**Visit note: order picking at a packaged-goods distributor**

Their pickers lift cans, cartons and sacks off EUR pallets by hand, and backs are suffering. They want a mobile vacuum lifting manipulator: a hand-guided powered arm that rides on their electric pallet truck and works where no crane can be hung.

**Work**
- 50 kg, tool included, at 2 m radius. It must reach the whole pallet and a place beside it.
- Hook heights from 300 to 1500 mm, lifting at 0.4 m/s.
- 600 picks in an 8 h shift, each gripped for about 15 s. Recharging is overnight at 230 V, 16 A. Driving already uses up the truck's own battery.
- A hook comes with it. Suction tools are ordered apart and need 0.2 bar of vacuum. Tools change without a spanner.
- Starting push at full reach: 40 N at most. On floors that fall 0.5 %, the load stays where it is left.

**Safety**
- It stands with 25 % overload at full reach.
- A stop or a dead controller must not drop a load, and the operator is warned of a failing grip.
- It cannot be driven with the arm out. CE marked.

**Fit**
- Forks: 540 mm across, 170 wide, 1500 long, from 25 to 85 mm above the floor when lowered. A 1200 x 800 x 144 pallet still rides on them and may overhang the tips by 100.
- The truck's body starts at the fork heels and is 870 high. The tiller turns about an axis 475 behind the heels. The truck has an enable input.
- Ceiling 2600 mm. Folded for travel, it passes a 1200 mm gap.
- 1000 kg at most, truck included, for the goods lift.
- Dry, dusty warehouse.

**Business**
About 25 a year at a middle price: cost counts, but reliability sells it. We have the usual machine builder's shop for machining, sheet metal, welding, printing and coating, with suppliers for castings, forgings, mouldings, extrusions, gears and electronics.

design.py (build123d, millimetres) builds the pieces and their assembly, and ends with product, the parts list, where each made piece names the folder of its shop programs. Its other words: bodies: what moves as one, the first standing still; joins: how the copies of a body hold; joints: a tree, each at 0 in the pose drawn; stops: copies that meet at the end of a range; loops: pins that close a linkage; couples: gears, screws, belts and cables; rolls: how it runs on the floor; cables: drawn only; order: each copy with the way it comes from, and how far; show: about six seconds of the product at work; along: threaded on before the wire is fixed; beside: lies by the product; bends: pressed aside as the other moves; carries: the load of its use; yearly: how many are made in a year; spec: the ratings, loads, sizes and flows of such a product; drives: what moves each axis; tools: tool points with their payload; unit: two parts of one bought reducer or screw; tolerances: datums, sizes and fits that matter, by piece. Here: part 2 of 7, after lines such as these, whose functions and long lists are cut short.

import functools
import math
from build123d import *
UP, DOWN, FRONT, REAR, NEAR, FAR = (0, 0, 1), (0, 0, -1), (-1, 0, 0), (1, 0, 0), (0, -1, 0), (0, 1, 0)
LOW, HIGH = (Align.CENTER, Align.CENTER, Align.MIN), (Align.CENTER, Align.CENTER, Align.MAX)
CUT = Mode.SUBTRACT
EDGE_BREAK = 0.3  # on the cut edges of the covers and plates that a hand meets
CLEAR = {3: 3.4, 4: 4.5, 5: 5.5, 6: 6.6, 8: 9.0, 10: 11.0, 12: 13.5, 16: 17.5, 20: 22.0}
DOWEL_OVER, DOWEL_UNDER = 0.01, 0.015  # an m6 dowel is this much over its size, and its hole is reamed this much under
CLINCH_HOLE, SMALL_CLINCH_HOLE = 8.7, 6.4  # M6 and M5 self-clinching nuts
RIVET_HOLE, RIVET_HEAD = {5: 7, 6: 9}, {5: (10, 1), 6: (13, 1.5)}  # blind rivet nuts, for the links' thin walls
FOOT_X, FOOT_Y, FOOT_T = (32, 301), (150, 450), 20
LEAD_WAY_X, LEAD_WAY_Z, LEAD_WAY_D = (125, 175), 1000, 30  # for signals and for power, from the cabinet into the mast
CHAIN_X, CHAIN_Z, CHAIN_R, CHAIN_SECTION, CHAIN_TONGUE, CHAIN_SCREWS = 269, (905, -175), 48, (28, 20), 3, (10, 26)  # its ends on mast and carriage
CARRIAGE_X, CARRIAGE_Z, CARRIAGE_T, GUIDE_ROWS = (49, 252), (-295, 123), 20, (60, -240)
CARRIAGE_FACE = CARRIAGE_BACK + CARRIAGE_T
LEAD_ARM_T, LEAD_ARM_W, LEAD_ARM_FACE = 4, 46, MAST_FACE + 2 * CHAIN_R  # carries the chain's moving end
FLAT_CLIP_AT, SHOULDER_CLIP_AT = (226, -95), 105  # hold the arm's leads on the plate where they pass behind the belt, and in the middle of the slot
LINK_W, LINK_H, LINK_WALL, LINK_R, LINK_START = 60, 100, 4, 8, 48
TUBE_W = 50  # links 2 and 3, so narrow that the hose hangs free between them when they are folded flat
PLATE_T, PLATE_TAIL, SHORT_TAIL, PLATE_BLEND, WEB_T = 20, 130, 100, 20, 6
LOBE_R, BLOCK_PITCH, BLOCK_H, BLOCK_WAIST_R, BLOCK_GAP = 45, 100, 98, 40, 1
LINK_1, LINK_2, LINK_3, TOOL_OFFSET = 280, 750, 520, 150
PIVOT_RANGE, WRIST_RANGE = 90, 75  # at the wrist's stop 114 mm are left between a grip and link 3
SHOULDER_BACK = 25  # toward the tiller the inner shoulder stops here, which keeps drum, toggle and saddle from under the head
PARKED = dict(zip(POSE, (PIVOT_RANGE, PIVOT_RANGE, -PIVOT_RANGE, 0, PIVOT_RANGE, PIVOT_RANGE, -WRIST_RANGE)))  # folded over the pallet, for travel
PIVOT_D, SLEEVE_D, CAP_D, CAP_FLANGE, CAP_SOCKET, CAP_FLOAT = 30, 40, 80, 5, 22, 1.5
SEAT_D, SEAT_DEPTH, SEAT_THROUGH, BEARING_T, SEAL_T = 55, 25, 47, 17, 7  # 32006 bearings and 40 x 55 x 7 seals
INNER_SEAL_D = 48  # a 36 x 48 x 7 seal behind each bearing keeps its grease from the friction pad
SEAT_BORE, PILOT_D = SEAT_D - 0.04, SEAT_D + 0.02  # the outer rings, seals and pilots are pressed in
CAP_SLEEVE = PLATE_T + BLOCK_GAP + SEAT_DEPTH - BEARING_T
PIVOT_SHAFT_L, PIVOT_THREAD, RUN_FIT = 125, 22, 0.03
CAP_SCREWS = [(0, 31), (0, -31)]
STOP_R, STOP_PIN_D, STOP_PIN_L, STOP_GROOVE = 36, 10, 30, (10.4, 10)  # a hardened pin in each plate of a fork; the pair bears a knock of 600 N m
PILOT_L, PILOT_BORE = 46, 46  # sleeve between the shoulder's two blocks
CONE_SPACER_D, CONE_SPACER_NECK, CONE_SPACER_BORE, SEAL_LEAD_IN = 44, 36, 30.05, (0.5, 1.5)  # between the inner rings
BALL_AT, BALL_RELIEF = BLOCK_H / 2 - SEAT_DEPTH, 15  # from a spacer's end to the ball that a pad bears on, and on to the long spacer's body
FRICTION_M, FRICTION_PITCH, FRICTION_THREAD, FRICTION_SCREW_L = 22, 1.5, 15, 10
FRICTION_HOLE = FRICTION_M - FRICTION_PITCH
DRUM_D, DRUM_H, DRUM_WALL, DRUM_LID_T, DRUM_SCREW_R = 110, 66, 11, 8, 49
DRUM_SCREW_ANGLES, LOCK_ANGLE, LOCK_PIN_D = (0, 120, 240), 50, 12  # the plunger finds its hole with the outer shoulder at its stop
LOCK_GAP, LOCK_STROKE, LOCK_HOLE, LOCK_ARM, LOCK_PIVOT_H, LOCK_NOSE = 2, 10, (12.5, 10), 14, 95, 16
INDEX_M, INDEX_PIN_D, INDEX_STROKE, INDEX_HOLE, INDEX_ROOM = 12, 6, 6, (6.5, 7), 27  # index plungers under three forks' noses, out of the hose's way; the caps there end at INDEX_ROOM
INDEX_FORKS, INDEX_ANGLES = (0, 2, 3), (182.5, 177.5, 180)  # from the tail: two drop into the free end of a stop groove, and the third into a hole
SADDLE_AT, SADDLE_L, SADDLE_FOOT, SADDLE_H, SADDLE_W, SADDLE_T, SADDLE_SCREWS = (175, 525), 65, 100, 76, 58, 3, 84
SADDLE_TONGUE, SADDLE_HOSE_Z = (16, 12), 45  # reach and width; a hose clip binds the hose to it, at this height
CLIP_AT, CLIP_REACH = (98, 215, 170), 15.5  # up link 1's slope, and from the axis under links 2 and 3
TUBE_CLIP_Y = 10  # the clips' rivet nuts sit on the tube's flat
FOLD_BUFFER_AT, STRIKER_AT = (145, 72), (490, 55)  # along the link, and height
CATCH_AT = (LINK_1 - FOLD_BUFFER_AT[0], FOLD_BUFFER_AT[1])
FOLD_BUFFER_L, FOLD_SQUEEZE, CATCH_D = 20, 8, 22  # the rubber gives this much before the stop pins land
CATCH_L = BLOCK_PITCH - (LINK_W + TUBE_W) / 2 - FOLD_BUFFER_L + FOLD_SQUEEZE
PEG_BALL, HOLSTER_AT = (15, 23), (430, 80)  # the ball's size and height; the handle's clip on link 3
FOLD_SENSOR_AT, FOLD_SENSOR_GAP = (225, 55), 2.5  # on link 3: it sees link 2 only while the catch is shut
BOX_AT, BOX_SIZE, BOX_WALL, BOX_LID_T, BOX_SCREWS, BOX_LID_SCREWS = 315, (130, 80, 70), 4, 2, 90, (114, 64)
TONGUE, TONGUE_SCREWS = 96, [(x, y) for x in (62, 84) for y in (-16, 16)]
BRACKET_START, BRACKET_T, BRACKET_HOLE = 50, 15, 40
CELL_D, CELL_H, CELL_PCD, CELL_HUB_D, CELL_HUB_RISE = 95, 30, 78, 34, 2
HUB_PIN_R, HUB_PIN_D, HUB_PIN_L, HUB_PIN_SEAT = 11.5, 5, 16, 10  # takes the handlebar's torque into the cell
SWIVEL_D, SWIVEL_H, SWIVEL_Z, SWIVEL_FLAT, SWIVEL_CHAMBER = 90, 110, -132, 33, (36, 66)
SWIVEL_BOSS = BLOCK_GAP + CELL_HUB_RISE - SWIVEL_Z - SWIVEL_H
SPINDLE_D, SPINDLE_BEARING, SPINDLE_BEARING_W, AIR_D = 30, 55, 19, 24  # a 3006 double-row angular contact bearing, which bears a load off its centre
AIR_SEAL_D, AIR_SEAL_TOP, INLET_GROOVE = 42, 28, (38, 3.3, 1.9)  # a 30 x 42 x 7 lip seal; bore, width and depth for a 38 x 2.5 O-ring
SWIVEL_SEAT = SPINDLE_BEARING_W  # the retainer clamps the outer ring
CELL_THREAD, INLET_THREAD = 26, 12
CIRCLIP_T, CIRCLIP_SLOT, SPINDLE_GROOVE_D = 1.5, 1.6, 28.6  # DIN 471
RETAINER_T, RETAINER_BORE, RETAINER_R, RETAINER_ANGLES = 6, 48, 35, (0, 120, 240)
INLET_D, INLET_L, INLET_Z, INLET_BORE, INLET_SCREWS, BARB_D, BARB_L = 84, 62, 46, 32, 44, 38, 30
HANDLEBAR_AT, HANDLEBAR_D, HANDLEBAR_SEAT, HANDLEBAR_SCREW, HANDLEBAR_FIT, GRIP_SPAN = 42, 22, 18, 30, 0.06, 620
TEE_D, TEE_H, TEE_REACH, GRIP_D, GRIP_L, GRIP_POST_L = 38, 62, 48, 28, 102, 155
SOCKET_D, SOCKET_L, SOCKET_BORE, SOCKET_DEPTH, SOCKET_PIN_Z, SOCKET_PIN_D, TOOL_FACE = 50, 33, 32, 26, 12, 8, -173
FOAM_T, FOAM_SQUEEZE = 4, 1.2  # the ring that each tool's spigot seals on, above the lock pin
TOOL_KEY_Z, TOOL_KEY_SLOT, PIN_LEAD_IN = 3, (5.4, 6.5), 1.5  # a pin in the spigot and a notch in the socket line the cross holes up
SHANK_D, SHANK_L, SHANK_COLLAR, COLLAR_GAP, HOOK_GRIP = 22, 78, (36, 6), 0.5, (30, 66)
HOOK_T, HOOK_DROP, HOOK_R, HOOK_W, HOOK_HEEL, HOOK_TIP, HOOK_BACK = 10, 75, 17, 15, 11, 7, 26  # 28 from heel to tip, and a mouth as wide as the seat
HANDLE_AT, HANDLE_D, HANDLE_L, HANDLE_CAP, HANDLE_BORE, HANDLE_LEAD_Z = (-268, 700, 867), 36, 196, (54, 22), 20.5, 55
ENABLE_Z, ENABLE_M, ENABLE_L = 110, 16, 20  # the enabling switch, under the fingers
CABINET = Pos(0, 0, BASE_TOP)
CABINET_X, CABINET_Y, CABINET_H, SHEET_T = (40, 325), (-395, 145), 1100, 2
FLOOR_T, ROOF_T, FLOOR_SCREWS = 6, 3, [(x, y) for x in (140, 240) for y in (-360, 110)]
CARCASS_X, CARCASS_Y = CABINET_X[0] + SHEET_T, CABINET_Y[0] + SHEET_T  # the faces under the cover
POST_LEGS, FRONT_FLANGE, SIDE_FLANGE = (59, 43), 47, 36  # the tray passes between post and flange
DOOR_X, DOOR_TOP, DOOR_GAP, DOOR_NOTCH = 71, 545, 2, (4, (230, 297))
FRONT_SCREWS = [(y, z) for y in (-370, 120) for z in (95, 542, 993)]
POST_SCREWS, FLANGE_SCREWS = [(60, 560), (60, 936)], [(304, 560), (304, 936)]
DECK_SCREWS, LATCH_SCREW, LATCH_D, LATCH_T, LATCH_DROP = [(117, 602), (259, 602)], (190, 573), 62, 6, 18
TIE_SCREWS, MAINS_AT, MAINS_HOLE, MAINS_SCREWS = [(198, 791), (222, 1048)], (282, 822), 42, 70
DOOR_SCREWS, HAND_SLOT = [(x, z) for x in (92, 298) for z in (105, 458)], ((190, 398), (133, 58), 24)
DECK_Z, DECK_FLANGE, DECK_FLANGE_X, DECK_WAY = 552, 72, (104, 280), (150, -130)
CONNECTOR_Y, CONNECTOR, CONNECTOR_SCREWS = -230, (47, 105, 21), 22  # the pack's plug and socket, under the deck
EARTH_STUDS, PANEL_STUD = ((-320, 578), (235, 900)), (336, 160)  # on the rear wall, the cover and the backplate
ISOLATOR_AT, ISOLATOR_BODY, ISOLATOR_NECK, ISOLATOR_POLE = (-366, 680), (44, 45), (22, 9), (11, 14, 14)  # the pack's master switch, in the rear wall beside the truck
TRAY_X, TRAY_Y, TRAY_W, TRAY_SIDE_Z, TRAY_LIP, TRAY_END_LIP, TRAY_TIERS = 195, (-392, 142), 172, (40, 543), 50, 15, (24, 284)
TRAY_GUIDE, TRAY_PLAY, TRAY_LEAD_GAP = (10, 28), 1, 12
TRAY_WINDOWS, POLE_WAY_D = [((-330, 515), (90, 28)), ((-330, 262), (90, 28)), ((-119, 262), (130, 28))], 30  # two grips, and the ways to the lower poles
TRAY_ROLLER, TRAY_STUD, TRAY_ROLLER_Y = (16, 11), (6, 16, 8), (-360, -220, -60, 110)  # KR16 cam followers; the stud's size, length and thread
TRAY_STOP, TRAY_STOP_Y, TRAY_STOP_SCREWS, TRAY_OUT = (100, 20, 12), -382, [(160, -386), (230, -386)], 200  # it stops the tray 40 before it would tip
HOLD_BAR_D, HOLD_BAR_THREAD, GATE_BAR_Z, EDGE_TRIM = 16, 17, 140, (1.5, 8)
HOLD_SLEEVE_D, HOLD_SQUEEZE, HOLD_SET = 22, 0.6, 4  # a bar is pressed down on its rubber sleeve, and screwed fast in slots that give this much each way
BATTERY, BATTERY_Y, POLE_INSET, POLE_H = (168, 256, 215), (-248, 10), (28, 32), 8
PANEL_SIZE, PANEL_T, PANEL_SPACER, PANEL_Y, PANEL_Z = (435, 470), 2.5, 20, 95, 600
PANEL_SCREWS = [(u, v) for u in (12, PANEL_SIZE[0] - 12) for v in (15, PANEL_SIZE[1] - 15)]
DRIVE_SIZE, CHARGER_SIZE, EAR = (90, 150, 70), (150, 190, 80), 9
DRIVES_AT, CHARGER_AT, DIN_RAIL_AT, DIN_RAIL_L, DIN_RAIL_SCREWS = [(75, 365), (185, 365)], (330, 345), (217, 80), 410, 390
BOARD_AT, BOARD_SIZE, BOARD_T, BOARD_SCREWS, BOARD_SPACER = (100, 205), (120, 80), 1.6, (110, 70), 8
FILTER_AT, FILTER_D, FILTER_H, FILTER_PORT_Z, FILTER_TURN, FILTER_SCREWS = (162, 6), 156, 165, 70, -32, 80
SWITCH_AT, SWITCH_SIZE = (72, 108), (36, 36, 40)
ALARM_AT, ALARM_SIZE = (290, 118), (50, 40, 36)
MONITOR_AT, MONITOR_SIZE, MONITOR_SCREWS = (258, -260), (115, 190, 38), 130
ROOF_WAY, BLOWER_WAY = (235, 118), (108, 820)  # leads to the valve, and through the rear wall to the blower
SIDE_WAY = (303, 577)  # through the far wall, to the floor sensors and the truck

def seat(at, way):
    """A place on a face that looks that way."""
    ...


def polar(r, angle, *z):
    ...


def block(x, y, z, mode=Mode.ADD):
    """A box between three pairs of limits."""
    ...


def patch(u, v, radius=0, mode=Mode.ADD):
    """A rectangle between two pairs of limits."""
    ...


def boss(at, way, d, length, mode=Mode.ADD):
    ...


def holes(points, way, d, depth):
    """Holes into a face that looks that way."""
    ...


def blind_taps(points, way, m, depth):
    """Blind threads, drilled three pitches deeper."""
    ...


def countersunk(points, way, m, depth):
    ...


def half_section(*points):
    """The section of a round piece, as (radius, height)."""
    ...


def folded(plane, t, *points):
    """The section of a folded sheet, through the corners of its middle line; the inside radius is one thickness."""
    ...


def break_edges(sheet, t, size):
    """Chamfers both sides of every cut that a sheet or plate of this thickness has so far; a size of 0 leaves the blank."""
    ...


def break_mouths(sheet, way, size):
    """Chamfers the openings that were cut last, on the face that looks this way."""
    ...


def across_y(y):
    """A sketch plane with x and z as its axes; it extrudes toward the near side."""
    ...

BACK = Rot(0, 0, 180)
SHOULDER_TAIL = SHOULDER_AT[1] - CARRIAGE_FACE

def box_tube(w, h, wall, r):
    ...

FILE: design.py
LEAD_ARM_HOLES = [(CHAIN_X, LEAD_ARM_FACE, side * (CHAIN_SCREWS[1] - CHAIN_SCREWS[0]) / 2) for side in (-1, 1)]


def make_lead_arm():
    x, y = CARRIAGE_X[1] - LEAD_ARM_T, LEAD_ARM_FACE - LEAD_ARM_T / 2
    with BuildPart() as arm:
        extrude(folded(Plane.XY, LEAD_ARM_T, (x, CARRIAGE_FACE), (x, y), (CHAIN_X + CHAIN_SECTION[0] / 2, y)), amount=LEAD_ARM_W / 2, both=True)
        holes(LEAD_ARM_HOLES, FAR, 5, LEAD_ARM_T)
    return arm.part


# ================================================================ Links
def fork_plate(tail, upper, eyes=1, edge=0, width=LINK_W):
    """A plate with its eye at the origin and its tail along x. The upper ones take the cap's screws."""
    centres = [Pos(0, 0), Pos(tail, 0) * BACK][:eyes]
    with BuildPart() as plate:
        with BuildSketch() as outline:
            patch((0, tail), (-width / 2, width / 2))
            with Locations(*centres):
                Circle(LOBE_R)
            fillet([v for v in outline.vertices() if abs(abs(v.Y) - width / 2) < 0.01 and v.X < tail - 1], PLATE_BLEND)
        extrude(amount=PLATE_T)
        break_edges(plate, PLATE_T, edge)
        with Locations(*centres):
            holes([(0, 0, PLATE_T)], UP, SLEEVE_D, PLATE_T)
            holes([(STOP_R, 0, PLATE_T)], UP, STOP_PIN_D - DOWEL_UNDER, PLATE_T)
            if upper:
                holes([(*p, PLATE_T) for p in CAP_SCREWS], UP, 6, PLATE_T)
    return plate.part


BACK_STOP_AT, BACK_STOP_EAR = polar(STOP_R, PIVOT_RANGE - SHOULDER_BACK), 13  # a second pin in the same groove


def shoulder_plate(upper):
    with BuildPart() as plate:
        add(fork_plate(SHOULDER_TAIL, upper))
        with BuildSketch():
            with Locations(BACK_STOP_AT):
                Circle(BACK_STOP_EAR)
            Circle(STOP_R, mode=CUT)
        extrude(amount=PLATE_T)
        holes([(*BACK_STOP_AT, PLATE_T)], UP, STOP_PIN_D - DOWEL_UNDER, PLATE_T)
    return plate.part


def make_upper_shoulder_plate():
    return shoulder_plate(True)


INDEX_SPOTS = [polar(STOP_R, angle) for angle in INDEX_ANGLES]
SHOULDER_CLIP_SPOT = (SHOULDER_CLIP_AT, -CLIP_REACH)


def make_lower_shoulder_plate():
    with BuildPart() as plate:
        add(shoulder_plate(False))
        holes([(*INDEX_SPOTS[0], PLATE_T)], UP, INDEX_M, PLATE_T)
        holes([(*SHOULDER_CLIP_SPOT, PLATE_T)], UP, 5, PLATE_T)
    return plate.part


def make_upper_fork_plate():
    return fork_plate(PLATE_TAIL, True, width=TUBE_W)


def make_lock_fork_plate():
    with BuildPart() as plate:
        add(make_lower_fork_plate())
        holes([(*INDEX_SPOTS[2], PLATE_T)], UP, INDEX_M, PLATE_T)
    return plate.part


def make_lower_fork_plate():
    return fork_plate(PLATE_TAIL, False, width=TUBE_W)


SADDLE_HOLES, DRUM_PIN_AT = [-SADDLE_SCREWS / 2, SADDLE_SCREWS / 2], polar(STOP_R, LOCK_ANGLE)


def make_link_1_top(edge=EDGE_BREAK):
    with BuildPart() as plate:
        add(fork_plate(LINK_1, True, eyes=2, edge=edge))
        holes([(*DRUM_PIN_AT, PLATE_T)], UP, LOCK_HOLE[0], PLATE_T)
        holes([(SADDLE_AT[0] + x, 0, PLATE_T) for x in SADDLE_HOLES], UP, 6, PLATE_T)
    return plate.part


def make_link_1_bottom():
    return fork_plate(SHORT_TAIL, False)


def make_link_1_lock_plate():
    with BuildPart() as plate:
        add(make_link_1_bottom())
        holes([(*INDEX_SPOTS[1], PLATE_T)], UP, INDEX_M, PLATE_T)
    return plate.part


BELLY = [(SHORT_TAIL, -BLOCK_H - PLATE_T), (LINK_1 - SHORT_TAIL, -PLATE_T)]  # the slope under link 1
BELLY_L = math.dist(*BELLY)
BELLY_SLOPE = math.degrees(math.atan2(BELLY[1][1] - BELLY[0][1], BELLY[1][0] - BELLY[0][0]))


def make_link_1_side():
    with BuildPart() as side:
        with BuildSketch(Plane.XZ):
            Polygon((LINK_START, -BLOCK_H), (SHORT_TAIL, -BLOCK_H), *BELLY, (BELLY[1][0], 0), (LINK_1 - LINK_START, 0), (LINK_1 - LINK_START, LINK_H), (LINK_START, LINK_H), align=None)
        extrude(amount=WEB_T / 2, both=True)
        holes([(FOLD_BUFFER_AT[0], WEB_T / 2, FOLD_BUFFER_AT[1])], FAR, 6, WEB_T)
    return side.part


BELLY_START = WEB_T * math.tan(math.radians(BELLY_SLOPE))  # along the slope, where the strip meets the lower plate


def make_link_1_belly():
    with BuildPart() as strip:
        with BuildSketch():
            patch((BELLY_START, BELLY_L), (WEB_T - LINK_W / 2, LINK_W / 2 - WEB_T))
        extrude(amount=WEB_T)
        holes([(CLIP_AT[0], CLIP_REACH, 0)], DOWN, 5, WEB_T)
    return strip.part


def link_1_end(floor):
    """Keeps the section square under a fork, so that the link bears 1.2 kN m of twist as a closed box"""
    with BuildPart() as plate:
        with BuildSketch(Plane.YZ.offset(LINK_START)):
            patch((WEB_T - LINK_W / 2, LINK_W / 2 - WEB_T), (floor, LINK_H))
            with Locations((0, (floor + LINK_H) / 2)):
                Circle(4, mode=CUT)  # vent for welding
        extrude(amount=WEB_T)
    return plate.part


def make_link_1_deep_end():
    return link_1_end(-BLOCK_H)


def make_link_1_short_end():
    return link_1_end(0)


TUBE_START = LINK_START + LINK_WALL


def link_tube(length):
    with BuildPart() as tube:
        extrude(Plane.YZ.offset(TUBE_START) * Pos(0, LINK_H / 2) * box_tube(TUBE_W, LINK_H, LINK_WALL, LINK_R), amount=length - 2 * TUBE_START)
    return tube.part


def make_link_2_tube():
    with BuildPart() as tube:
        add(link_tube(LINK_2))
        holes([(SADDLE_AT[1] + x, 0, LINK_H) for x in SADDLE_HOLES], UP, RIVET_HOLE[6], LINK_WALL)
        holes([(CLIP_AT[1], TUBE_CLIP_Y, 0)], DOWN, RIVET_HOLE[5], LINK_WALL)
        holes([(CATCH_AT[0], TUBE_W / 2, CATCH_AT[1])], FAR, CLEAR[8], TUBE_W)
        holes([(STRIKER_AT[0], TUBE_W / 2, STRIKER_AT[1])], FAR, RIVET_HOLE[6], LINK_WALL)
    return tube.part


BOX_WAY_X, BOX_WAY_D = -18, 30  # the leads come up into the control box through the tube
LEAD_GLAND_AT = (BOX_AT + 24, -8, 0)  # grips the handle's lead
CATCH_SOCKET_AT = (LINK_2 - STRIKER_AT[0], TUBE_W / 2, STRIKER_AT[1])  # faces the peg when the second elbow is folded
HOLSTER_HOLE, FOLD_SENSOR_HOLE = (HOLSTER_AT[0], -TUBE_W / 2, HOLSTER_AT[1]), (FOLD_SENSOR_AT[0], TUBE_W / 2, FOLD_SENSOR_AT[1])


def make_link_3_tube():
    with BuildPart() as tube:
        add(link_tube(LINK_3))
        holes([(BOX_AT + side * BOX_SCREWS / 2, 0, LINK_H) for side in (-1, 1)], UP, RIVET_HOLE[6], LINK_WALL)
        holes([(CLIP_AT[2], TUBE_CLIP_Y, 0)], DOWN, RIVET_HOLE[5], LINK_WALL)
        holes([(BOX_AT + BOX_WAY_X, 0, LINK_H)], UP, BOX_WAY_D, LINK_H)
        holes([LEAD_GLAND_AT], DOWN, 12, LINK_WALL)
        holes([CATCH_SOCKET_AT], FAR, RIVET_HOLE[6], LINK_WALL)
        holes([FOLD_SENSOR_HOLE], FAR, 12, LINK_WALL)
        holes([HOLSTER_HOLE], NEAR, RIVET_HOLE[6], LINK_WALL)
    return tube.part


SPACER_D, SPACER_WALL = 14, 2


def make_tube_spacer():
    """Between the walls of link 2, round the fold stop's screw"""
    with BuildPart() as spacer:
        Cylinder(SPACER_D / 2, TUBE_W - 2 * LINK_WALL, align=HIGH)
        Cylinder(SPACER_D / 2 - SPACER_WALL, TUBE_W - 2 * LINK_WALL, align=HIGH, mode=CUT)
    return spacer.part


def make_tube_end():
    """Keeps the tube's section square under the forks"""
    with BuildPart() as plate:
        with BuildSketch(Plane.YZ):
            RectangleRounded(TUBE_W, LINK_H, LINK_R)
            Circle(4, mode=CUT)  # vent for welding
        extrude(amount=LINK_WALL)
    return plate.part


# ================================================================ Pivots
STOP_PLAY = math.degrees((STOP_GROOVE[0] - STOP_PIN_D - DOWEL_OVER) / 2 / STOP_R)  # a groove's middle line ends this far short of the range
FRICTION_AT = (-LOBE_R, 0, BLOCK_H / 2)


def bearing_seats(reach):
    """Two opposed seats about z, each with a seal's seat behind it; on the side of -x, a stop groove in each face and the friction pad's hole."""
    r, through, sweep_angle = SEAT_BORE / 2, SEAT_THROUGH / 2, reach - STOP_PLAY
    with BuildPart() as room:
        revolve(half_section((0, 0), (r + 0.5, 0), (r, 0.5), (r, SEAT_DEPTH), (through, SEAT_DEPTH), (through, BLOCK_H - SEAT_DEPTH), (r, BLOCK_H - SEAT_DEPTH),
                             (r, BLOCK_H - 0.5), (r + 0.5, BLOCK_H), (0, BLOCK_H)), Axis.Z)
        boss((0, 0, 0), UP, INNER_SEAL_D, SEAT_DEPTH + SEAL_T)
        boss((0, 0, BLOCK_H), DOWN, INNER_SEAL_D, SEAT_DEPTH + SEAL_T)
        with BuildSketch(Plane.XY, Plane.XY.offset(BLOCK_H - STOP_GROOVE[1])):
            SlotArc(CenterArc((0, 0), STOP_R, 180 - sweep_angle, 2 * sweep_angle), STOP_GROOVE[0])
        extrude(amount=STOP_GROOVE[1])
        boss(FRICTION_AT, REAR, FRICTION_M, FRICTION_THREAD)
        boss(FRICTION_AT, REAR, FRICTION_HOLE, LOBE_R)
    return room.part


WAIST_Y = math.sqrt((LOBE_R + BLOCK_WAIST_R) ** 2 - (BLOCK_PITCH / 2) ** 2)  # centre of the waist's arcs
# All four blocks have both lock holes: the shoulder's upper one uses the first, and the first elbow's the second.
PARK_HOLE = tuple(Vector(BLOCK_PITCH, 0, BLOCK_H) + Vector(polar(STOP_R, PARKED["shoulder outer"] + LOCK_ANGLE)))
STRAIGHT_HOLE = (BLOCK_PITCH - STOP_R, 0, 0)


def make_pivot_block():
    with BuildPart() as body:
        with BuildSketch():
            touch = WAIST_Y * LOBE_R / (LOBE_R + BLOCK_WAIST_R)
            patch((0, BLOCK_PITCH), (-touch, touch))
            with Locations((BLOCK_PITCH / 2, WAIST_Y), (BLOCK_PITCH / 2, -WAIST_Y)):
                Circle(BLOCK_WAIST_R, mode=CUT)
            with Locations((0, 0), (BLOCK_PITCH, 0)):
                Circle(LOBE_R)
        extrude(amount=BLOCK_H)
        with Locations(Pos(0, 0), Pos(BLOCK_PITCH, 0) * BACK):
            add(bearing_seats(PIVOT_RANGE), mode=CUT)
        holes([PARK_HOLE], UP, *LOCK_HOLE)
        holes([STRAIGHT_HOLE], DOWN, *INDEX_HOLE)
    return body.part


def make_wrist_block():
    with BuildPart() as body:
        with BuildSketch() as outline:
            patch((0, TONGUE), (-LINK_W / 2, LINK_W / 2))
            Circle(LOBE_R)
            fillet([v for v in outline.vertices() if abs(abs(v.Y) - LINK_W / 2) < 0.01 and v.X < TONGUE - 1], PLATE_BLEND)
            fillet(outline.vertices().group_by(Axis.X)[-1], 5)
        extrude(amount=BLOCK_H)
        add(bearing_seats(WRIST_RANGE), mode=CUT)
        blind_taps([(*p, 0) for p in TONGUE_SCREWS], DOWN, 8, 18)
    return body.part


def pivot_shaft(length):
    with BuildPart() as shaft:
        Cylinder((PIVOT_D - RUN_FIT) / 2, length, align=HIGH)
        chamfer(shaft.edges().filter_by(GeomType.CIRCLE), 1)
        blind_taps([(0, 0, 0)], UP, 12, PIVOT_THREAD)
        blind_taps([(0, 0, -length)], DOWN, 12, PIVOT_THREAD)
    return shaft.part


def make_elbow_shaft():
    return pivot_shaft(PIVOT_SHAFT_L)


def make_shoulder_shaft():
    return pivot_shaft(PIVOT_SHAFT_L + BLOCK_H)


def cap_sleeve(length):
    """What every cap has below its flange: the sleeve that bears on the inner ring, and the socket for the shaft."""
    r, bore = (SLEEVE_D - RUN_FIT) / 2, PIVOT_D / 2
    return [(0, CAP_SOCKET - length), (bore, CAP_SOCKET - length), (bore, 0.5 - length), (bore + 0.5, -length), (r - 0.8, -length), (r, 0.8 - length), (r, 0)]


def pivot_cap(length, r=CAP_D / 2):
    with BuildPart() as cap:
        revolve(half_section(*cap_sleeve(length), (r, 0), (r, CAP_FLANGE - 1), (r - 1, CAP_FLANGE), (0, CAP_FLANGE)), Axis.Z)
        countersunk([(0, 0, CAP_FLANGE)], UP, 12, length)
    return cap.part


def make_upper_cap():
    with BuildPart() as cap:
        add(pivot_cap(CAP_SLEEVE))
        countersunk([(*p, CAP_FLANGE) for p in CAP_SCREWS], UP, 6, CAP_FLANGE)
    return cap.part


def make_preload_cap():
    """Its flange stands clear of the fork, so that its screw, at full torque, clamps both inner rings to their spacer."""
    return pivot_cap(CAP_SLEEVE + CAP_FLOAT)


def make_small_preload_cap():
    """Beside an index plunger"""
    return pivot_cap(CAP_SLEEVE + CAP_FLOAT, INDEX_ROOM)


def cone_spacer(length):
    """Ground to the length that is measured between its two inner rings: this sets their preload. The inner seals run on its necks, and each friction pad on a ball."""
    r, bore, neck, (lead, run), body = CONE_SPACER_D / 2, CONE_SPACER_BORE / 2, CONE_SPACER_NECK / 2, SEAL_LEAD_IN, BALL_AT + BALL_RELIEF
    with BuildPart() as spacer:
        with BuildSketch(Plane.XZ):
            with Locations(*{(0, -BALL_AT), (0, BALL_AT - length)}):
                Circle(r)
            patch((bore + 1, r), (-length, 0), mode=Mode.INTERSECT)
            Polygon((bore + 0.5, 0), (bore, -0.5), (bore, 0.5 - length), (bore + 0.5, -length), (neck - lead, -length), (neck, run - length), (neck, -run), (neck - lead, 0), align=None)
            if length > 2 * body:
                Polygon((neck, -body), (neck, body - length), (r, body + r - neck - length), (r, neck - r - body), align=None)
        revolve(axis=Axis.Z)
    return spacer.part


def make_elbow_spacer():
    return cone_spacer(BLOCK_H - 2 * SEAT_DEPTH)


def make_shoulder_spacer():
    return cone_spacer(2 * BLOCK_H - 2 * SEAT_DEPTH)


def make_shoulder_pilot():
    with BuildPart() as sleeve:
        Cylinder(PILOT_D / 2, PILOT_L)
        chamfer(sleeve.edges().filter_by(GeomType.CIRCLE), 1)
        Cylinder(PILOT_BORE / 2, PILOT_L, mode=CUT)
    return sleeve.part


DRUM_SCREWS = [polar(DRUM_SCREW_R, a) for a in DRUM_SCREW_ANGLES]


def make_lock_drum():
    """The outer shoulder's upper cap, drawn up into a drum that carries the parking lock."""
    r = DRUM_D / 2
    with BuildPart() as drum:
        revolve(half_section(*cap_sleeve(CAP_SLEEVE), (r - 1, 0), (r, 1), (r, DRUM_H), (r - DRUM_WALL, DRUM_H), (r - DRUM_WALL, CAP_FLANGE), (0, CAP_FLANGE)), Axis.Z)
        countersunk([(0, 0, CAP_FLANGE)], UP, 12, CAP_SLEEVE)
        countersunk([(*p, CAP_FLANGE) for p in CAP_SCREWS], UP, 6, CAP_FLANGE)
        holes([(*DRUM_PIN_AT, CAP_FLANGE)], UP, LOCK_HOLE[0], CAP_FLANGE)
        blind_taps([(*p, DRUM_H) for p in DRUM_SCREWS], UP, 5, 12)
    return drum.part


def make_drum_lid():
    with BuildPart() as lid:
        Cylinder(DRUM_D / 2 + 1, DRUM_LID_T, align=LOW)
        countersunk([(*p, DRUM_LID_T) for p in DRUM_SCREWS], UP, 5, DRUM_LID_T)
        holes([(*DRUM_PIN_AT, DRUM_LID_T)], UP, LOCK_NOSE, DRUM_LID_T)
    return lid.part


def make_hose_saddle():
    t, m, y = SADDLE_T, SADDLE_T / 2, SADDLE_W / 2
    with BuildPart() as saddle:
        extrude(folded(Plane.YZ, t, (-y + 10, m), (y - m, m), (y - m, SADDLE_H - m), (-y + 10, SADDLE_H - m)), amount=SADDLE_L / 2, both=True)
        block((-SADDLE_FOOT / 2, SADDLE_FOOT / 2), (-y + 10, y - 4 * t), (0, t))
        with Locations((0, y - m, SADDLE_HOSE_Z)):  # a tongue at each end, so that it fits either link
            Box(SADDLE_L + 2 * SADDLE_TONGUE[0], t, SADDLE_TONGUE[1])
        holes([(x, 0, t) for x in SADDLE_HOLES], UP, CLEAR[6], t)
    return saddle.part


def make_fold_stop():
    """Meets link 1's rubber buffer as the first elbow folds flat, and spares the stop pins."""
    with BuildPart() as pin:
        Cylinder(CATCH_D / 2, CATCH_L, align=LOW)
        chamfer(pin.edges().group_by(Axis.Z)[-1], 2)
        blind_taps([(0, 0, 0)], DOWN, 8, 18)
    return pin.part


BOX_PILLARS = [(a * BOX_LID_SCREWS[0] / 2, b * BOX_LID_SCREWS[1] / 2) for a in (-1, 1) for b in (-1, 1)]
BOX_SEAT = BOX_WALL + RIVET_HEAD[6][1]
STOP_BUTTON_AT = (25, -BOX_SIZE[1] / 2, 34)  # faces the operator


def make_control_box():
    length, width, height = BOX_SIZE
    with BuildPart() as box:
        with BuildSketch():
            RectangleRounded(length, width, 10)
        extrude(amount=height)
        fillet(box.edges().group_by(Axis.Z)[0], 5)
        with BuildSketch(Plane.XY.offset(BOX_WALL)) as room:
            RectangleRounded(length - 2 * BOX_WALL, width - 2 * BOX_WALL, 4)
            with Locations(*BOX_PILLARS):
                RectangleRounded(12, 12, 4, mode=CUT)
        extrude(amount=height, mode=CUT)
        holes([(*p, height) for p in BOX_PILLARS], UP, 2.3, 14)
        for side in (-1, 1):  # the floor is raised over the rivet nuts' heads
            boss((side * BOX_SCREWS / 2, 0, 0), UP, 18, BOX_SEAT)
            holes([(side * BOX_SCREWS / 2, 0, 0)], DOWN, RIVET_HEAD[6][0] + 1, RIVET_HEAD[6][1])
            holes([(side * BOX_SCREWS / 2, 0, 0)], DOWN, CLEAR[6], BOX_SEAT)
        holes([(BOX_WAY_X, 0, BOX_WALL)], UP, BOX_WAY_D, BOX_WALL)
        holes([STOP_BUTTON_AT], NEAR, 22.3, BOX_WALL)
    return box.part


def make_control_box_lid():
    with BuildPart() as lid:
        with BuildSketch():
            RectangleRounded(*BOX_SIZE[:2], 10)
        extrude(amount=BOX_LID_T)
        holes([(*p, BOX_LID_T) for p in BOX_PILLARS], UP, CLEAR[3], BOX_LID_T)
    return lid.part


# ================================================================ Head and hook
CELL_SCREWS = [polar(CELL_PCD / 2, 45 + 90 * k) for k in range(4)]
RETAINER_SCREWS = [polar(RETAINER_R, a) for a in RETAINER_ANGLES]
INLET_HOLES = [(a * INLET_SCREWS / 2, b * INLET_SCREWS / 2) for a in (-1, 1) for b in (-1, 1)]
INLET_SINK = 12


def make_head_bracket():
    with BuildPart() as plate:
        with BuildSketch() as outline:
            patch((BRACKET_START, TOOL_OFFSET), (-LINK_W / 2, LINK_W / 2), 3)
            with Locations((TOOL_OFFSET, 0)):
                Circle(CELL_D / 2 + 2)
            fillet([v for v in outline.vertices() if abs(abs(v.Y) - LINK_W / 2) < 0.01 and v.X > TONGUE], PLATE_BLEND)
        extrude(amount=-BRACKET_T)
        holes([(TOOL_OFFSET, 0, 0)], UP, BRACKET_HOLE, BRACKET_T)
        holes([(*p, 0) for p in TONGUE_SCREWS], UP, CLEAR[8], BRACKET_T)
        holes([(TOOL_OFFSET + x, y, 0) for x, y in CELL_SCREWS], UP, 6, BRACKET_T)
    return plate.part


HUB_PIN_AT = (HUB_PIN_R, 0, SWIVEL_H + SWIVEL_BOSS)

def make_swivel_body():
    r, bearing, seal, chamber, top = SWIVEL_D / 2, SPINDLE_BEARING / 2, AIR_SEAL_D / 2, SWIVEL_CHAMBER[0] / 2, SWIVEL_H + SWIVEL_BOSS
    with BuildPart() as body:
        revolve(half_section((0, SWIVEL_CHAMBER[1]), (chamber, SWIVEL_CHAMBER[1]), (chamber, AIR_SEAL_TOP), (seal, AIR_SEAL_TOP), (seal, SWIVEL_SEAT + 0.5), (seal + 0.5, SWIVEL_SEAT),
                             (bearing, SWIVEL_SEAT), (bearing, 0.5), (bearing + 0.5, 0), (r, 0), (r, SWIVEL_H - 1), (r - 1, SWIVEL_H), (CELL_HUB_D / 2, SWIVEL_H), (CELL_HUB_D / 2, top), (0, top)), Axis.Z)
        block((-r, -SWIVEL_FLAT), (-r, r), (0, SWIVEL_H), CUT)
        holes([(-SWIVEL_FLAT, 0, INLET_Z)], FRONT, INLET_BORE, SWIVEL_FLAT - 5)
        with BuildSketch(Plane((-SWIVEL_FLAT, 0, INLET_Z), z_dir=FRONT)):
            Circle(INLET_GROOVE[0] / 2 + INLET_GROOVE[1])
            Circle(INLET_GROOVE[0] / 2, mode=CUT)
        extrude(amount=-INLET_GROOVE[2], mode=CUT)
        blind_taps([(-SWIVEL_FLAT, y, INLET_Z + z) for y, z in INLET_HOLES], FRONT, 6, INLET_THREAD)
        blind_taps([(*p, 0) for p in RETAINER_SCREWS], DOWN, 5, 11)
        blind_taps([(0, 0, top)], UP, 12, CELL_THREAD)
        holes([HUB_PIN_AT], UP, HUB_PIN_D - DOWEL_UNDER, HUB_PIN_SEAT + 1)
    return body.part


def make_bearing_retainer():
    with BuildPart() as ring:
        Cylinder(SWIVEL_D / 2, RETAINER_T, align=HIGH)
        holes([(0, 0, 0)], UP, RETAINER_BORE, RETAINER_T)
        countersunk([(*p, -RETAINER_T) for p in RETAINER_SCREWS], DOWN, 5, RETAINER_T)
    return ring.part


def make_inlet_block():
    """Seats on the swivel body at z = 0, and ends in a barb for 38 mm hose."""
    r, barb, bore = INLET_D / 2, BARB_D / 2, INLET_BORE / 2
    with BuildPart() as inlet:
        revolve(half_section((bore, 0), (r, 0), (r, INLET_L - 2), (r - 2, INLET_L), (barb, INLET_L), (barb, INLET_L + BARB_L - 4), (barb - 1.5, INLET_L + BARB_L), (bore, INLET_L + BARB_L)), Axis.Z)
        holes([(*p, INLET_L) for p in INLET_HOLES], UP, CLEAR[6], INLET_L)
        holes([(*p, INLET_L) for p in INLET_HOLES], UP, 11, INLET_SINK)
        for side in (-1, 1):
            holes([(0, side * r, HANDLEBAR_AT)], (0, side, 0), HANDLEBAR_D, r - HANDLEBAR_SEAT)
            holes([(0, side * HANDLEBAR_SCREW, INLET_L)], UP, CLEAR[6], INLET_L - HANDLEBAR_AT)
    return inlet.part


HANDLEBAR_L = GRIP_SPAN / 2 - HANDLEBAR_SEAT - HANDLEBAR_D / 2 - 4
HANDLEBAR_SPIGOT, HANDLEBAR_TAP = INLET_D / 2 - HANDLEBAR_SEAT + 2, (HANDLEBAR_D / 2, 0, HANDLEBAR_SCREW - HANDLEBAR_SEAT)


def make_handlebar():
    """Stands at its full section in the inlet block, where a screw draws it to the socket's wall."""
    r, spigot = HANDLEBAR_D / 2, (HANDLEBAR_D - HANDLEBAR_FIT) / 2
    with BuildPart() as bar:
        revolve(half_section((0, 0), (spigot - 1, 0), (spigot, 1), (spigot, HANDLEBAR_SPIGOT), (r, HANDLEBAR_SPIGOT), (r, HANDLEBAR_L), (0, HANDLEBAR_L)), Axis.Z)
        holes([HANDLEBAR_TAP], REAR, 6, HANDLEBAR_D)
    return bar.part


def make_grip_post():
    with BuildPart() as tube:
        Cylinder(HANDLEBAR_D / 2, GRIP_POST_L, align=LOW)
        Cylinder(HANDLEBAR_D / 2 - 2, GRIP_POST_L, align=LOW, mode=CUT)
    return tube.part


SPINDLE_SHOULDER = SWIVEL_Z - TOOL_FACE
SPINDLE_GROOVE = SPINDLE_SHOULDER + SPINDLE_BEARING_W
SPINDLE_L, SPINDLE_NECK = SPINDLE_SHOULDER + AIR_SEAL_TOP + 1, 35


def make_tool_spindle():
    r, socket, bore = (SPINDLE_D + 0.01) / 2, SOCKET_D / 2, SOCKET_BORE / 2
    with BuildPart() as spindle:
        revolve(half_section((bore + 1, 0), (socket - 1, 0), (socket, 1), (socket, SOCKET_L), (SPINDLE_NECK / 2, SOCKET_L), (SPINDLE_NECK / 2, SPINDLE_SHOULDER), (r, SPINDLE_SHOULDER),
                             (r, SPINDLE_GROOVE), (SPINDLE_GROOVE_D / 2, SPINDLE_GROOVE), (SPINDLE_GROOVE_D / 2, SPINDLE_GROOVE + CIRCLIP_SLOT), (r, SPINDLE_GROOVE + CIRCLIP_SLOT),
                             (r, SPINDLE_L - 1.5), (r - 0.8, SPINDLE_L), (AIR_D / 2, SPINDLE_L), (AIR_D / 2, SOCKET_DEPTH), (bore, SOCKET_DEPTH), (bore, 1)), Axis.Z)
        holes([(socket, 0, SOCKET_PIN_Z)], REAR, SOCKET_PIN_D + 0.1, SOCKET_D)
        block((-TOOL_KEY_SLOT[0] / 2, TOOL_KEY_SLOT[0] / 2), (0, socket), (0, TOOL_KEY_SLOT[1]), CUT)
    return spindle.part


SPIGOT_R = (SOCKET_BORE - 0.08) / 2
TOOL_KEY_AT = (0, SPIGOT_R, TOOL_KEY_Z)


def make_hook_shank():
    """Its solid spigot shuts the air way."""
    spigot, top, collar = SPIGOT_R, SOCKET_DEPTH - FOAM_T + FOAM_SQUEEZE, SHANK_COLLAR[0] / 2
    with BuildPart() as shank:
        revolve(half_section((0, -SHANK_L), (SHANK_D / 2, -SHANK_L), (SHANK_D / 2, -SHANK_COLLAR[1]), (collar, -SHANK_COLLAR[1]), (collar, -COLLAR_GAP), (spigot, -COLLAR_GAP),
                             (spigot, top - 1), (spigot - 1, top), (0, top)), Axis.Z)
        holes([(SOCKET_BORE, 0, SOCKET_PIN_Z)], REAR, SOCKET_PIN_D + 0.1, 2 * SOCKET_BORE)
        with Locations(*[seat((side * spigot, 0, SOCKET_PIN_Z), (side, 0, 0)) for side in (-1, 1)]):
            Cone((SOCKET_PIN_D + 0.1) / 2, (SOCKET_PIN_D + 0.1) / 2 + PIN_LEAD_IN, PIN_LEAD_IN, align=HIGH, mode=CUT)
        holes([TOOL_KEY_AT], FAR, HUB_PIN_D - DOWEL_UNDER, HUB_PIN_SEAT + 1)
    return shank.part


def make_hook():
    """Hangs from z = 0; the load lies on the axis."""
    out, neck, tip = HOOK_R + HOOK_W, 8, -HOOK_R - HOOK_TIP
    with BuildPart() as hook:
        with BuildSketch(Plane.XZ):
            with BuildLine():
                Polyline((HOOK_R, -HOOK_DROP), (HOOK_R, HOOK_BACK - HOOK_DROP), (-neck, -30), (-neck, 0), (neck, 0), (neck, -22), (out, HOOK_BACK + 9 - HOOK_DROP), (out, -HOOK_DROP))
                ThreePointArc((out, -HOOK_DROP), (0, -HOOK_DROP - HOOK_R - HOOK_HEEL), (tip, -HOOK_DROP))
                Line((tip, -HOOK_DROP), (-HOOK_R, -HOOK_DROP))
                ThreePointArc((-HOOK_R, -HOOK_DROP), (0, -HOOK_DROP - HOOK_R), (HOOK_R, -HOOK_DROP))
            make_face()
        extrude(amount=HOOK_T / 2, both=True)
    return hook.part


HANDLE_POCKET, ROCKER_M, ROCKER_THREAD = 60, 22, 15  # the rocker screws in: M22 x 1.5


def make_handle_body():
    r, cap, neck = HANDLE_D / 2, HANDLE_CAP[0] / 2, HANDLE_L - HANDLE_CAP[1]
    with BuildPart() as body:
        revolve(half_section((0, 0), (r - 2, 0), (r, 2), (r, neck), (cap, neck), (cap, HANDLE_L - 1), (cap - 1, HANDLE_L), (0, HANDLE_L)), Axis.Z)
        holes([(0, 0, HANDLE_L)], UP, HANDLE_BORE, HANDLE_L - HANDLE_LEAD_Z + 12)
        holes([(0, 0, HANDLE_L)], UP, ROCKER_M, ROCKER_THREAD)
        holes([(-r, 0, HANDLE_LEAD_Z)], FRONT, 12, r)
        holes([(0, r, ENABLE_Z)], FAR, ENABLE_M, r)
    return body.part


# ================================================================ Cabinet
WALL_Z = (FLOOR_T, CABINET_H - ROOF_T)
FILTER = CABINET * Pos(*FILTER_AT, CABINET_H) * Rot(0, 0, FILTER_TURN)
FILTER_FEET = [polar(FILTER_SCREWS / 2, FILTER_TURN + a) for a in (0, 180)]
ROOF_SCREWS = [*[(FILTER_AT[0] + x, FILTER_AT[1] + y) for x, y in FILTER_FEET], *[(MONITOR_AT[0], MONITOR_AT[1] + side * MONITOR_SCREWS / 2) for side in (-1, 1)], SWITCH_AT, ALARM_AT]
PANEL_WALL_SCREWS = [(CABINET_X[1], PANEL_Y - u, PANEL_Z + v) for u, v in PANEL_SCREWS]
LEAD_WAYS = [(x, CABINET_Y[1], LEAD_WAY_Z + FOOT_T) for x in LEAD_WAY_X]
SMALL_WAY_D = 20
CONNECTOR_HOLES = [(side * CONNECTOR_SCREWS / 2, CONNECTOR[1] / 4) for side in (-1, 1)]
VENT_SIZE, VENTS = (60, 8), [(-305 + 25 * k, z) for k in range(15) for z in (490, 660, 1020)]  # in the rear wall, for batteries and drives
VENT_MAT_T, VENT_MAT_Y, VENT_MATS = 3, (-318, 58), ((622, 795), (982, 1058))  # over the drives' two rows; the lower mat stands out above the blower's shelf, to be drawn up


def make_cabinet_floor():
    with BuildPart() as floor:
        with BuildSketch():
            patch((CARCASS_X, CABINET_X[1]), (CARCASS_Y, CABINET_Y[1]), 2 * SHEET_T)
        extrude(amount=FLOOR_T)
        countersunk([(*p, FLOOR_T) for p in FLOOR_SCREWS], UP, 6, FLOOR_T)
        holes([(*p, FLOOR_T) for p in TRAY_STOP_SCREWS], UP, CLEAR[6], FLOOR_T)
    return floor.part


def make_cabinet_roof(edge=EDGE_BREAK):
    with BuildPart() as roof:
        with BuildSketch():
            patch((CARCASS_X, CABINET_X[1]), (CARCASS_Y, CABINET_Y[1]), 2 * SHEET_T)
        extrude(amount=ROOF_T)
        break_edges(roof, ROOF_T, edge)
        holes([(*p, ROOF_T) for p in ROOF_SCREWS], UP, CLEAR[6], ROOF_T)
        holes([(*p, ROOF_T) for p in (ROOF_WAY, MONITOR_AT)], UP, SMALL_WAY_D, ROOF_T)
    return roof.part


def make_cabinet_shell(edge=EDGE_BREAK):
    t, m = SHEET_T, SHEET_T / 2
    x0, x1, y0, y1 = CARCASS_X + m, CABINET_X[1] - m, CARCASS_Y + m, CABINET_Y[1] - m
    with BuildPart() as shell:
        extrude(folded(Plane.XY.offset(WALL_Z[0]), t, (CABINET_X[1] - SIDE_FLANGE, y0), (x1, y0), (x1, y1), (x0, y1), (x0, CABINET_Y[1] - FRONT_FLANGE)), amount=WALL_Z[1] - WALL_Z[0], dir=UP)
        block((CABINET_X[1] - SIDE_FLANGE, CABINET_X[1] - 16), (CARCASS_Y, CARCASS_Y + t), (MAINS_AT[1] - 46, MAINS_AT[1] + 46), CUT)  # for the mains inlet
        holes([(CARCASS_X, y, z) for y, z in FRONT_SCREWS if y > 0], FRONT, CLINCH_HOLE, t)
        holes([(x, CARCASS_Y, z) for x, z in FLANGE_SCREWS + DOOR_SCREWS[2:]], NEAR, CLINCH_HOLE, t)
        holes(PANEL_WALL_SCREWS, REAR, CLEAR[5], t)
        holes([(CABINET_X[1], *BLOWER_WAY)], REAR, SMALL_WAY_D, t)
        holes([(CABINET_X[1], *ISOLATOR_AT)], REAR, ISOLATOR_NECK[0] + 0.3, t)
        holes(LEAD_WAYS, FAR, LEAD_WAY_D, t)
        holes([(SIDE_WAY[0], CABINET_Y[1], SIDE_WAY[1])], FAR, SMALL_WAY_D, t)
        with BuildSketch(Plane.YZ.offset(CABINET_X[1])):
            with Locations(*VENTS):
                SlotOverall(*VENT_SIZE, rotation=90)
        extrude(amount=-t, mode=CUT)
        break_mouths(shell, REAR, edge)
    return shell.part


def make_corner_post():
    t, m = SHEET_T, SHEET_T / 2
    with BuildPart() as post:
        extrude(folded(Plane.XY.offset(WALL_Z[0]), t, (CARCASS_X + POST_LEGS[0], CARCASS_Y + m), (CARCASS_X + m, CARCASS_Y + m), (CARCASS_X + m, CARCASS_Y + POST_LEGS[1])),
                amount=WALL_Z[1] - WALL_Z[0], dir=UP)
        holes([(CARCASS_X, y, z) for y, z in FRONT_SCREWS if y < 0], FRONT, CLINCH_HOLE, t)
        holes([(x, CARCASS_Y, z) for x, z in POST_SCREWS + DOOR_SCREWS[:2]], NEAR, CLINCH_HOLE, t)
    return post.part


def make_cabinet_deck():
    """Parts the batteries from the electrics."""
    t, m, edge = SHEET_T, SHEET_T / 2, CARCASS_Y + 3 * SHEET_T
    with BuildPart() as deck:
        with BuildSketch():
            patch((CARCASS_X + t, CABINET_X[1] - t), (edge, CABINET_Y[1] - t), t)
            with Locations((CARCASS_X + t, FRONT_SCREWS[-1][0])):  # passes the clinch nuts
                Circle(10, mode=CUT)
        extrude(amount=t)
        extrude(folded(Plane.YZ.offset(DECK_FLANGE_X[0]), t, (edge, m), (CARCASS_Y + m, m), (CARCASS_Y + m, DECK_FLANGE)), amount=DECK_FLANGE_X[1] - DECK_FLANGE_X[0], dir=REAR)
        holes([(x, CARCASS_Y, z - DECK_Z) for x, z in (*DECK_SCREWS, LATCH_SCREW)], NEAR, CLINCH_HOLE, t)
        holes([(*DECK_WAY, t)], UP, LEAD_WAY_D, t)
        holes([(TRAY_X + x, CONNECTOR_Y + y, t) for x, y in CONNECTOR_HOLES], UP, CLEAR[5], t)
    return deck.part


MAINS_HOLES = [(MAINS_AT[0], MAINS_AT[1] + side * MAINS_SCREWS / 2) for side in (-1, 1)]


def make_cabinet_cover(edge=EDGE_BREAK):
    t, m = SHEET_T, SHEET_T / 2
    x0, y0 = CABINET_X[0], CABINET_Y[0]
    with BuildPart() as cover:
        extrude(folded(Plane.XY.offset(1), t, (CABINET_X[1], y0 + m), (x0 + m, y0 + m), (x0 + m, CABINET_Y[1])), amount=CABINET_H - 1, dir=UP)
        block((DOOR_X, CABINET_X[1]), (y0, y0 + t), (0, DOOR_TOP), CUT)
        break_edges(cover, t, edge)
        holes([(x0, y, z) for y, z in FRONT_SCREWS], FRONT, CLEAR[6], t)
        holes([(x, y0, z) for x, z in (*POST_SCREWS, *FLANGE_SCREWS, *DECK_SCREWS, LATCH_SCREW, *TIE_SCREWS, *MAINS_HOLES)], NEAR, CLEAR[6], t)
        holes([(MAINS_AT[0], y0, MAINS_AT[1])], NEAR, MAINS_HOLE, t)
        break_mouths(cover, NEAR, edge)
    return cover.part


def make_battery_door(edge=EDGE_BREAK):
    """Screwed to the carcass, it keeps the tray in."""
    with BuildPart() as door:
        with BuildSketch(across_y(CARCASS_Y)):
            patch((DOOR_X + DOOR_GAP, CABINET_X[1]), (FLOOR_T + 1, DOOR_TOP - DOOR_GAP), 2)
            patch((DOOR_X, DOOR_X + DOOR_GAP + DOOR_NOTCH[0]), DOOR_NOTCH[1], mode=CUT)  # to prise it off
            with Locations(HAND_SLOT[0]):
                RectangleRounded(*HAND_SLOT[1], HAND_SLOT[2], mode=CUT)
        extrude(amount=SHEET_T)
        break_edges(door, SHEET_T, edge)
        holes([(x, CABINET_Y[0], z) for x, z in DOOR_SCREWS], NEAR, CLEAR[6], SHEET_T)
    return door.part


def make_door_latch():
    """A disc on a screw off its centre: it hangs over the door's edge, and holds the door while its screws are out."""
    with BuildPart() as disc:
        Cylinder(LATCH_D / 2, LATCH_T, align=LOW)
        holes([(0, LATCH_DROP, LATCH_T)], UP, CLEAR[6], LATCH_T)
    return disc.part


HOLD_BARS = [(y, z + SHEET_T + BATTERY[2] + HOLD_SLEEVE_D / 2 - HOLD_SQUEEZE) for z in TRAY_TIERS for y in BATTERY_Y] + [(BATTERY_Y[0] - BATTERY[1] / 2 - HOLD_BAR_D / 2, GATE_BAR_Z)]
HOLD_BAR_L = TRAY_W + 2 * SHEET_T
POLES = [(POLE_INSET[0] - BATTERY[0] / 2, side * (BATTERY[1] / 2 - POLE_INSET[1]), BATTERY[2] + POLE_H) for side in (-1, 1)]


def make_tray_side():
    with BuildPart() as side:
        with BuildSketch(Plane.YZ):
            patch(TRAY_Y, TRAY_SIDE_Z, 5)
            for at, size in TRAY_WINDOWS:
                with Locations(at):
                    SlotOverall(*size, mode=CUT)
            with Locations(*HOLD_BARS[:-1]):
                SlotCenterToCenter(2 * HOLD_SET, CLEAR[5], rotation=90, mode=CUT)
        extrude(amount=SHEET_T / 2, both=True)
        holes([(SHEET_T / 2, *HOLD_BARS[-1])], REAR, CLEAR[5], SHEET_T)
    return side.part


def tray_pan(near_lip):
    t, m, x = SHEET_T, SHEET_T / 2, TRAY_W / 2
    y0, y1 = TRAY_Y[0] + TRAY_LEAD_GAP, TRAY_Y[1]
    start = [(y0 + m, TRAY_END_LIP), (y0 + m, m)] if near_lip else [(y0 + 3 * t, m)]
    with BuildPart() as pan:
        extrude(folded(across_y(y1 - 3 * t), t, (-x - m, TRAY_LIP), (-x - m, m), (x + m, m), (x + m, TRAY_LIP)), amount=y1 - y0 - 6 * t, dir=NEAR)
        extrude(folded(Plane.YZ, t, *start, (y1 - m, m), (y1 - m, TRAY_END_LIP)), amount=x - 2 * t, both=True)
    return pan.part


def make_tray_floor():
    """The lower batteries slide in from the door's side, and a bar shuts them in."""
    return tray_pan(near_lip=False)


def make_tray_tier():
    """A key reaches the lower batteries' poles through its holes."""
    with BuildPart() as tier:
        add(tray_pan(near_lip=True))
        holes([(u, y + v, SHEET_T) for y in BATTERY_Y for u, v, _ in POLES], UP, POLE_WAY_D, SHEET_T)
    return tier.part


TRAY_ROLLER_Z = TRAY_TIERS[0] - TRAY_ROLLER[0] / 2


def make_tray_guide():
    """Stands on the floor, and carries the plain shanks of the tray's rollers in reamed holes."""
    with BuildPart() as guide:
        with BuildSketch(Plane.YZ) as outline:
            patch((CARCASS_Y + 15, TRAY_Y[1] - 4), (FLOOR_T, FLOOR_T + TRAY_GUIDE[1]))
            fillet(outline.vertices().group_by(Axis.Y)[-1], 5)
        extrude(amount=TRAY_GUIDE[0] / 2, both=True)
        holes([(TRAY_GUIDE[0] / 2, y, TRAY_ROLLER_Z) for y in TRAY_ROLLER_Y], REAR, TRAY_STUD[0], TRAY_GUIDE[0])
    return guide.part


def make_tray_dog():
    """Under the tray; it meets the stop."""
    with BuildPart() as dog:
        with BuildSketch():
            RectangleRounded(*TRAY_STOP[:2], 3)
        extrude(amount=TRAY_STOP[2])
    return dog.part


def make_tray_stop():
    """It is unscrewed once a trolley stands ready for the tray."""
    with BuildPart() as stop:
        add(make_tray_dog())
        holes([(x - TRAY_X, y - TRAY_STOP_Y, TRAY_STOP[2]) for x, y in TRAY_STOP_SCREWS], UP, CLEAR[6], TRAY_STOP[2])
    return stop.part


def make_hold_bar():
    """Lies across a battery and holds it in; those above a battery have a rubber sleeve."""
    with BuildPart() as bar:
        Cylinder(HOLD_BAR_D / 2, HOLD_BAR_L)
        for side in (-1, 1):
            blind_taps([(0, 0, side * HOLD_BAR_L / 2)], (0, 0, side), 5, HOLD_BAR_THREAD)
    return bar.part


def ears(at, size):
    return [(at[0], at[1] + side * (size[1] / 2 + EAR)) for side in (-1, 1)]


UNIT_SCREWS = [*ears(DRIVES_AT[0], DRIVE_SIZE), *ears(DRIVES_AT[1], DRIVE_SIZE), *ears(CHARGER_AT, CHARGER_SIZE)]
DIN_SCREWS = [(DIN_RAIL_AT[0] + side * DIN_RAIL_SCREWS / 2, DIN_RAIL_AT[1]) for side in (-1, 1)]
BOARD_HOLES = [(a * BOARD_SCREWS[0] / 2, b * BOARD_SCREWS[1] / 2) for a in (-1, 1) for b in (-1, 1)]
BOARD_POSTS = [(BOARD_AT[0] + u, BOARD_AT[1] + v) for u, v in BOARD_HOLES]


def make_backplate():
    with BuildPart() as plate:
        with BuildSketch():
            patch((0, PANEL_SIZE[0]), (0, PANEL_SIZE[1]), 4)
        extrude(amount=-PANEL_T)
        holes([(*p, 0) for p in PANEL_SCREWS], UP, CLEAR[5], PANEL_T)
        holes([(*p, 0) for p in UNIT_SCREWS + DIN_SCREWS], UP, SMALL_CLINCH_HOLE, PANEL_T)
        holes([(*p, 0) for p in BOARD_POSTS], UP, 4.2, PANEL_T)
        holes([(*PANEL_STUD, 0)], UP, 6, PANEL_T)
    return plate.part


def make_control_board():
    with BuildPart() as board:
        with BuildSketch():
            RectangleRounded(*BOARD_SIZE, 3)
        extrude(amount=BOARD_T)
        holes([(*p, BOARD_T) for p in BOARD_HOLES], UP, 3.2, BOARD_T)
    return board.part


# ================================================================ Standard parts
KEY_SIZE = {3: 2.5, 5: 4, 6: 5, 8: 6, 10: 8, 12: 10}
SMALL_KEY = {5: 3, 6: 4, 8: 5, 10: 6, 12: 8}
CAP_HEAD, BUTTON_HEAD = {3: 5.5, 5: 8.5, 6: 10, 8: 13, 12: 18}, {5: 9.5, 6: 10.5, 8: 14}
HEX_HEAD = {6: (10, 4), 12: (18, 7.5), 20: (30, 12.5)}  # across flats, height


def hexagon(z, across):
    with BuildSketch(Plane.XY.offset(z)) as section:
        RegularPolygon(across / 2, 6, major_radius=False)
    return section.sketch
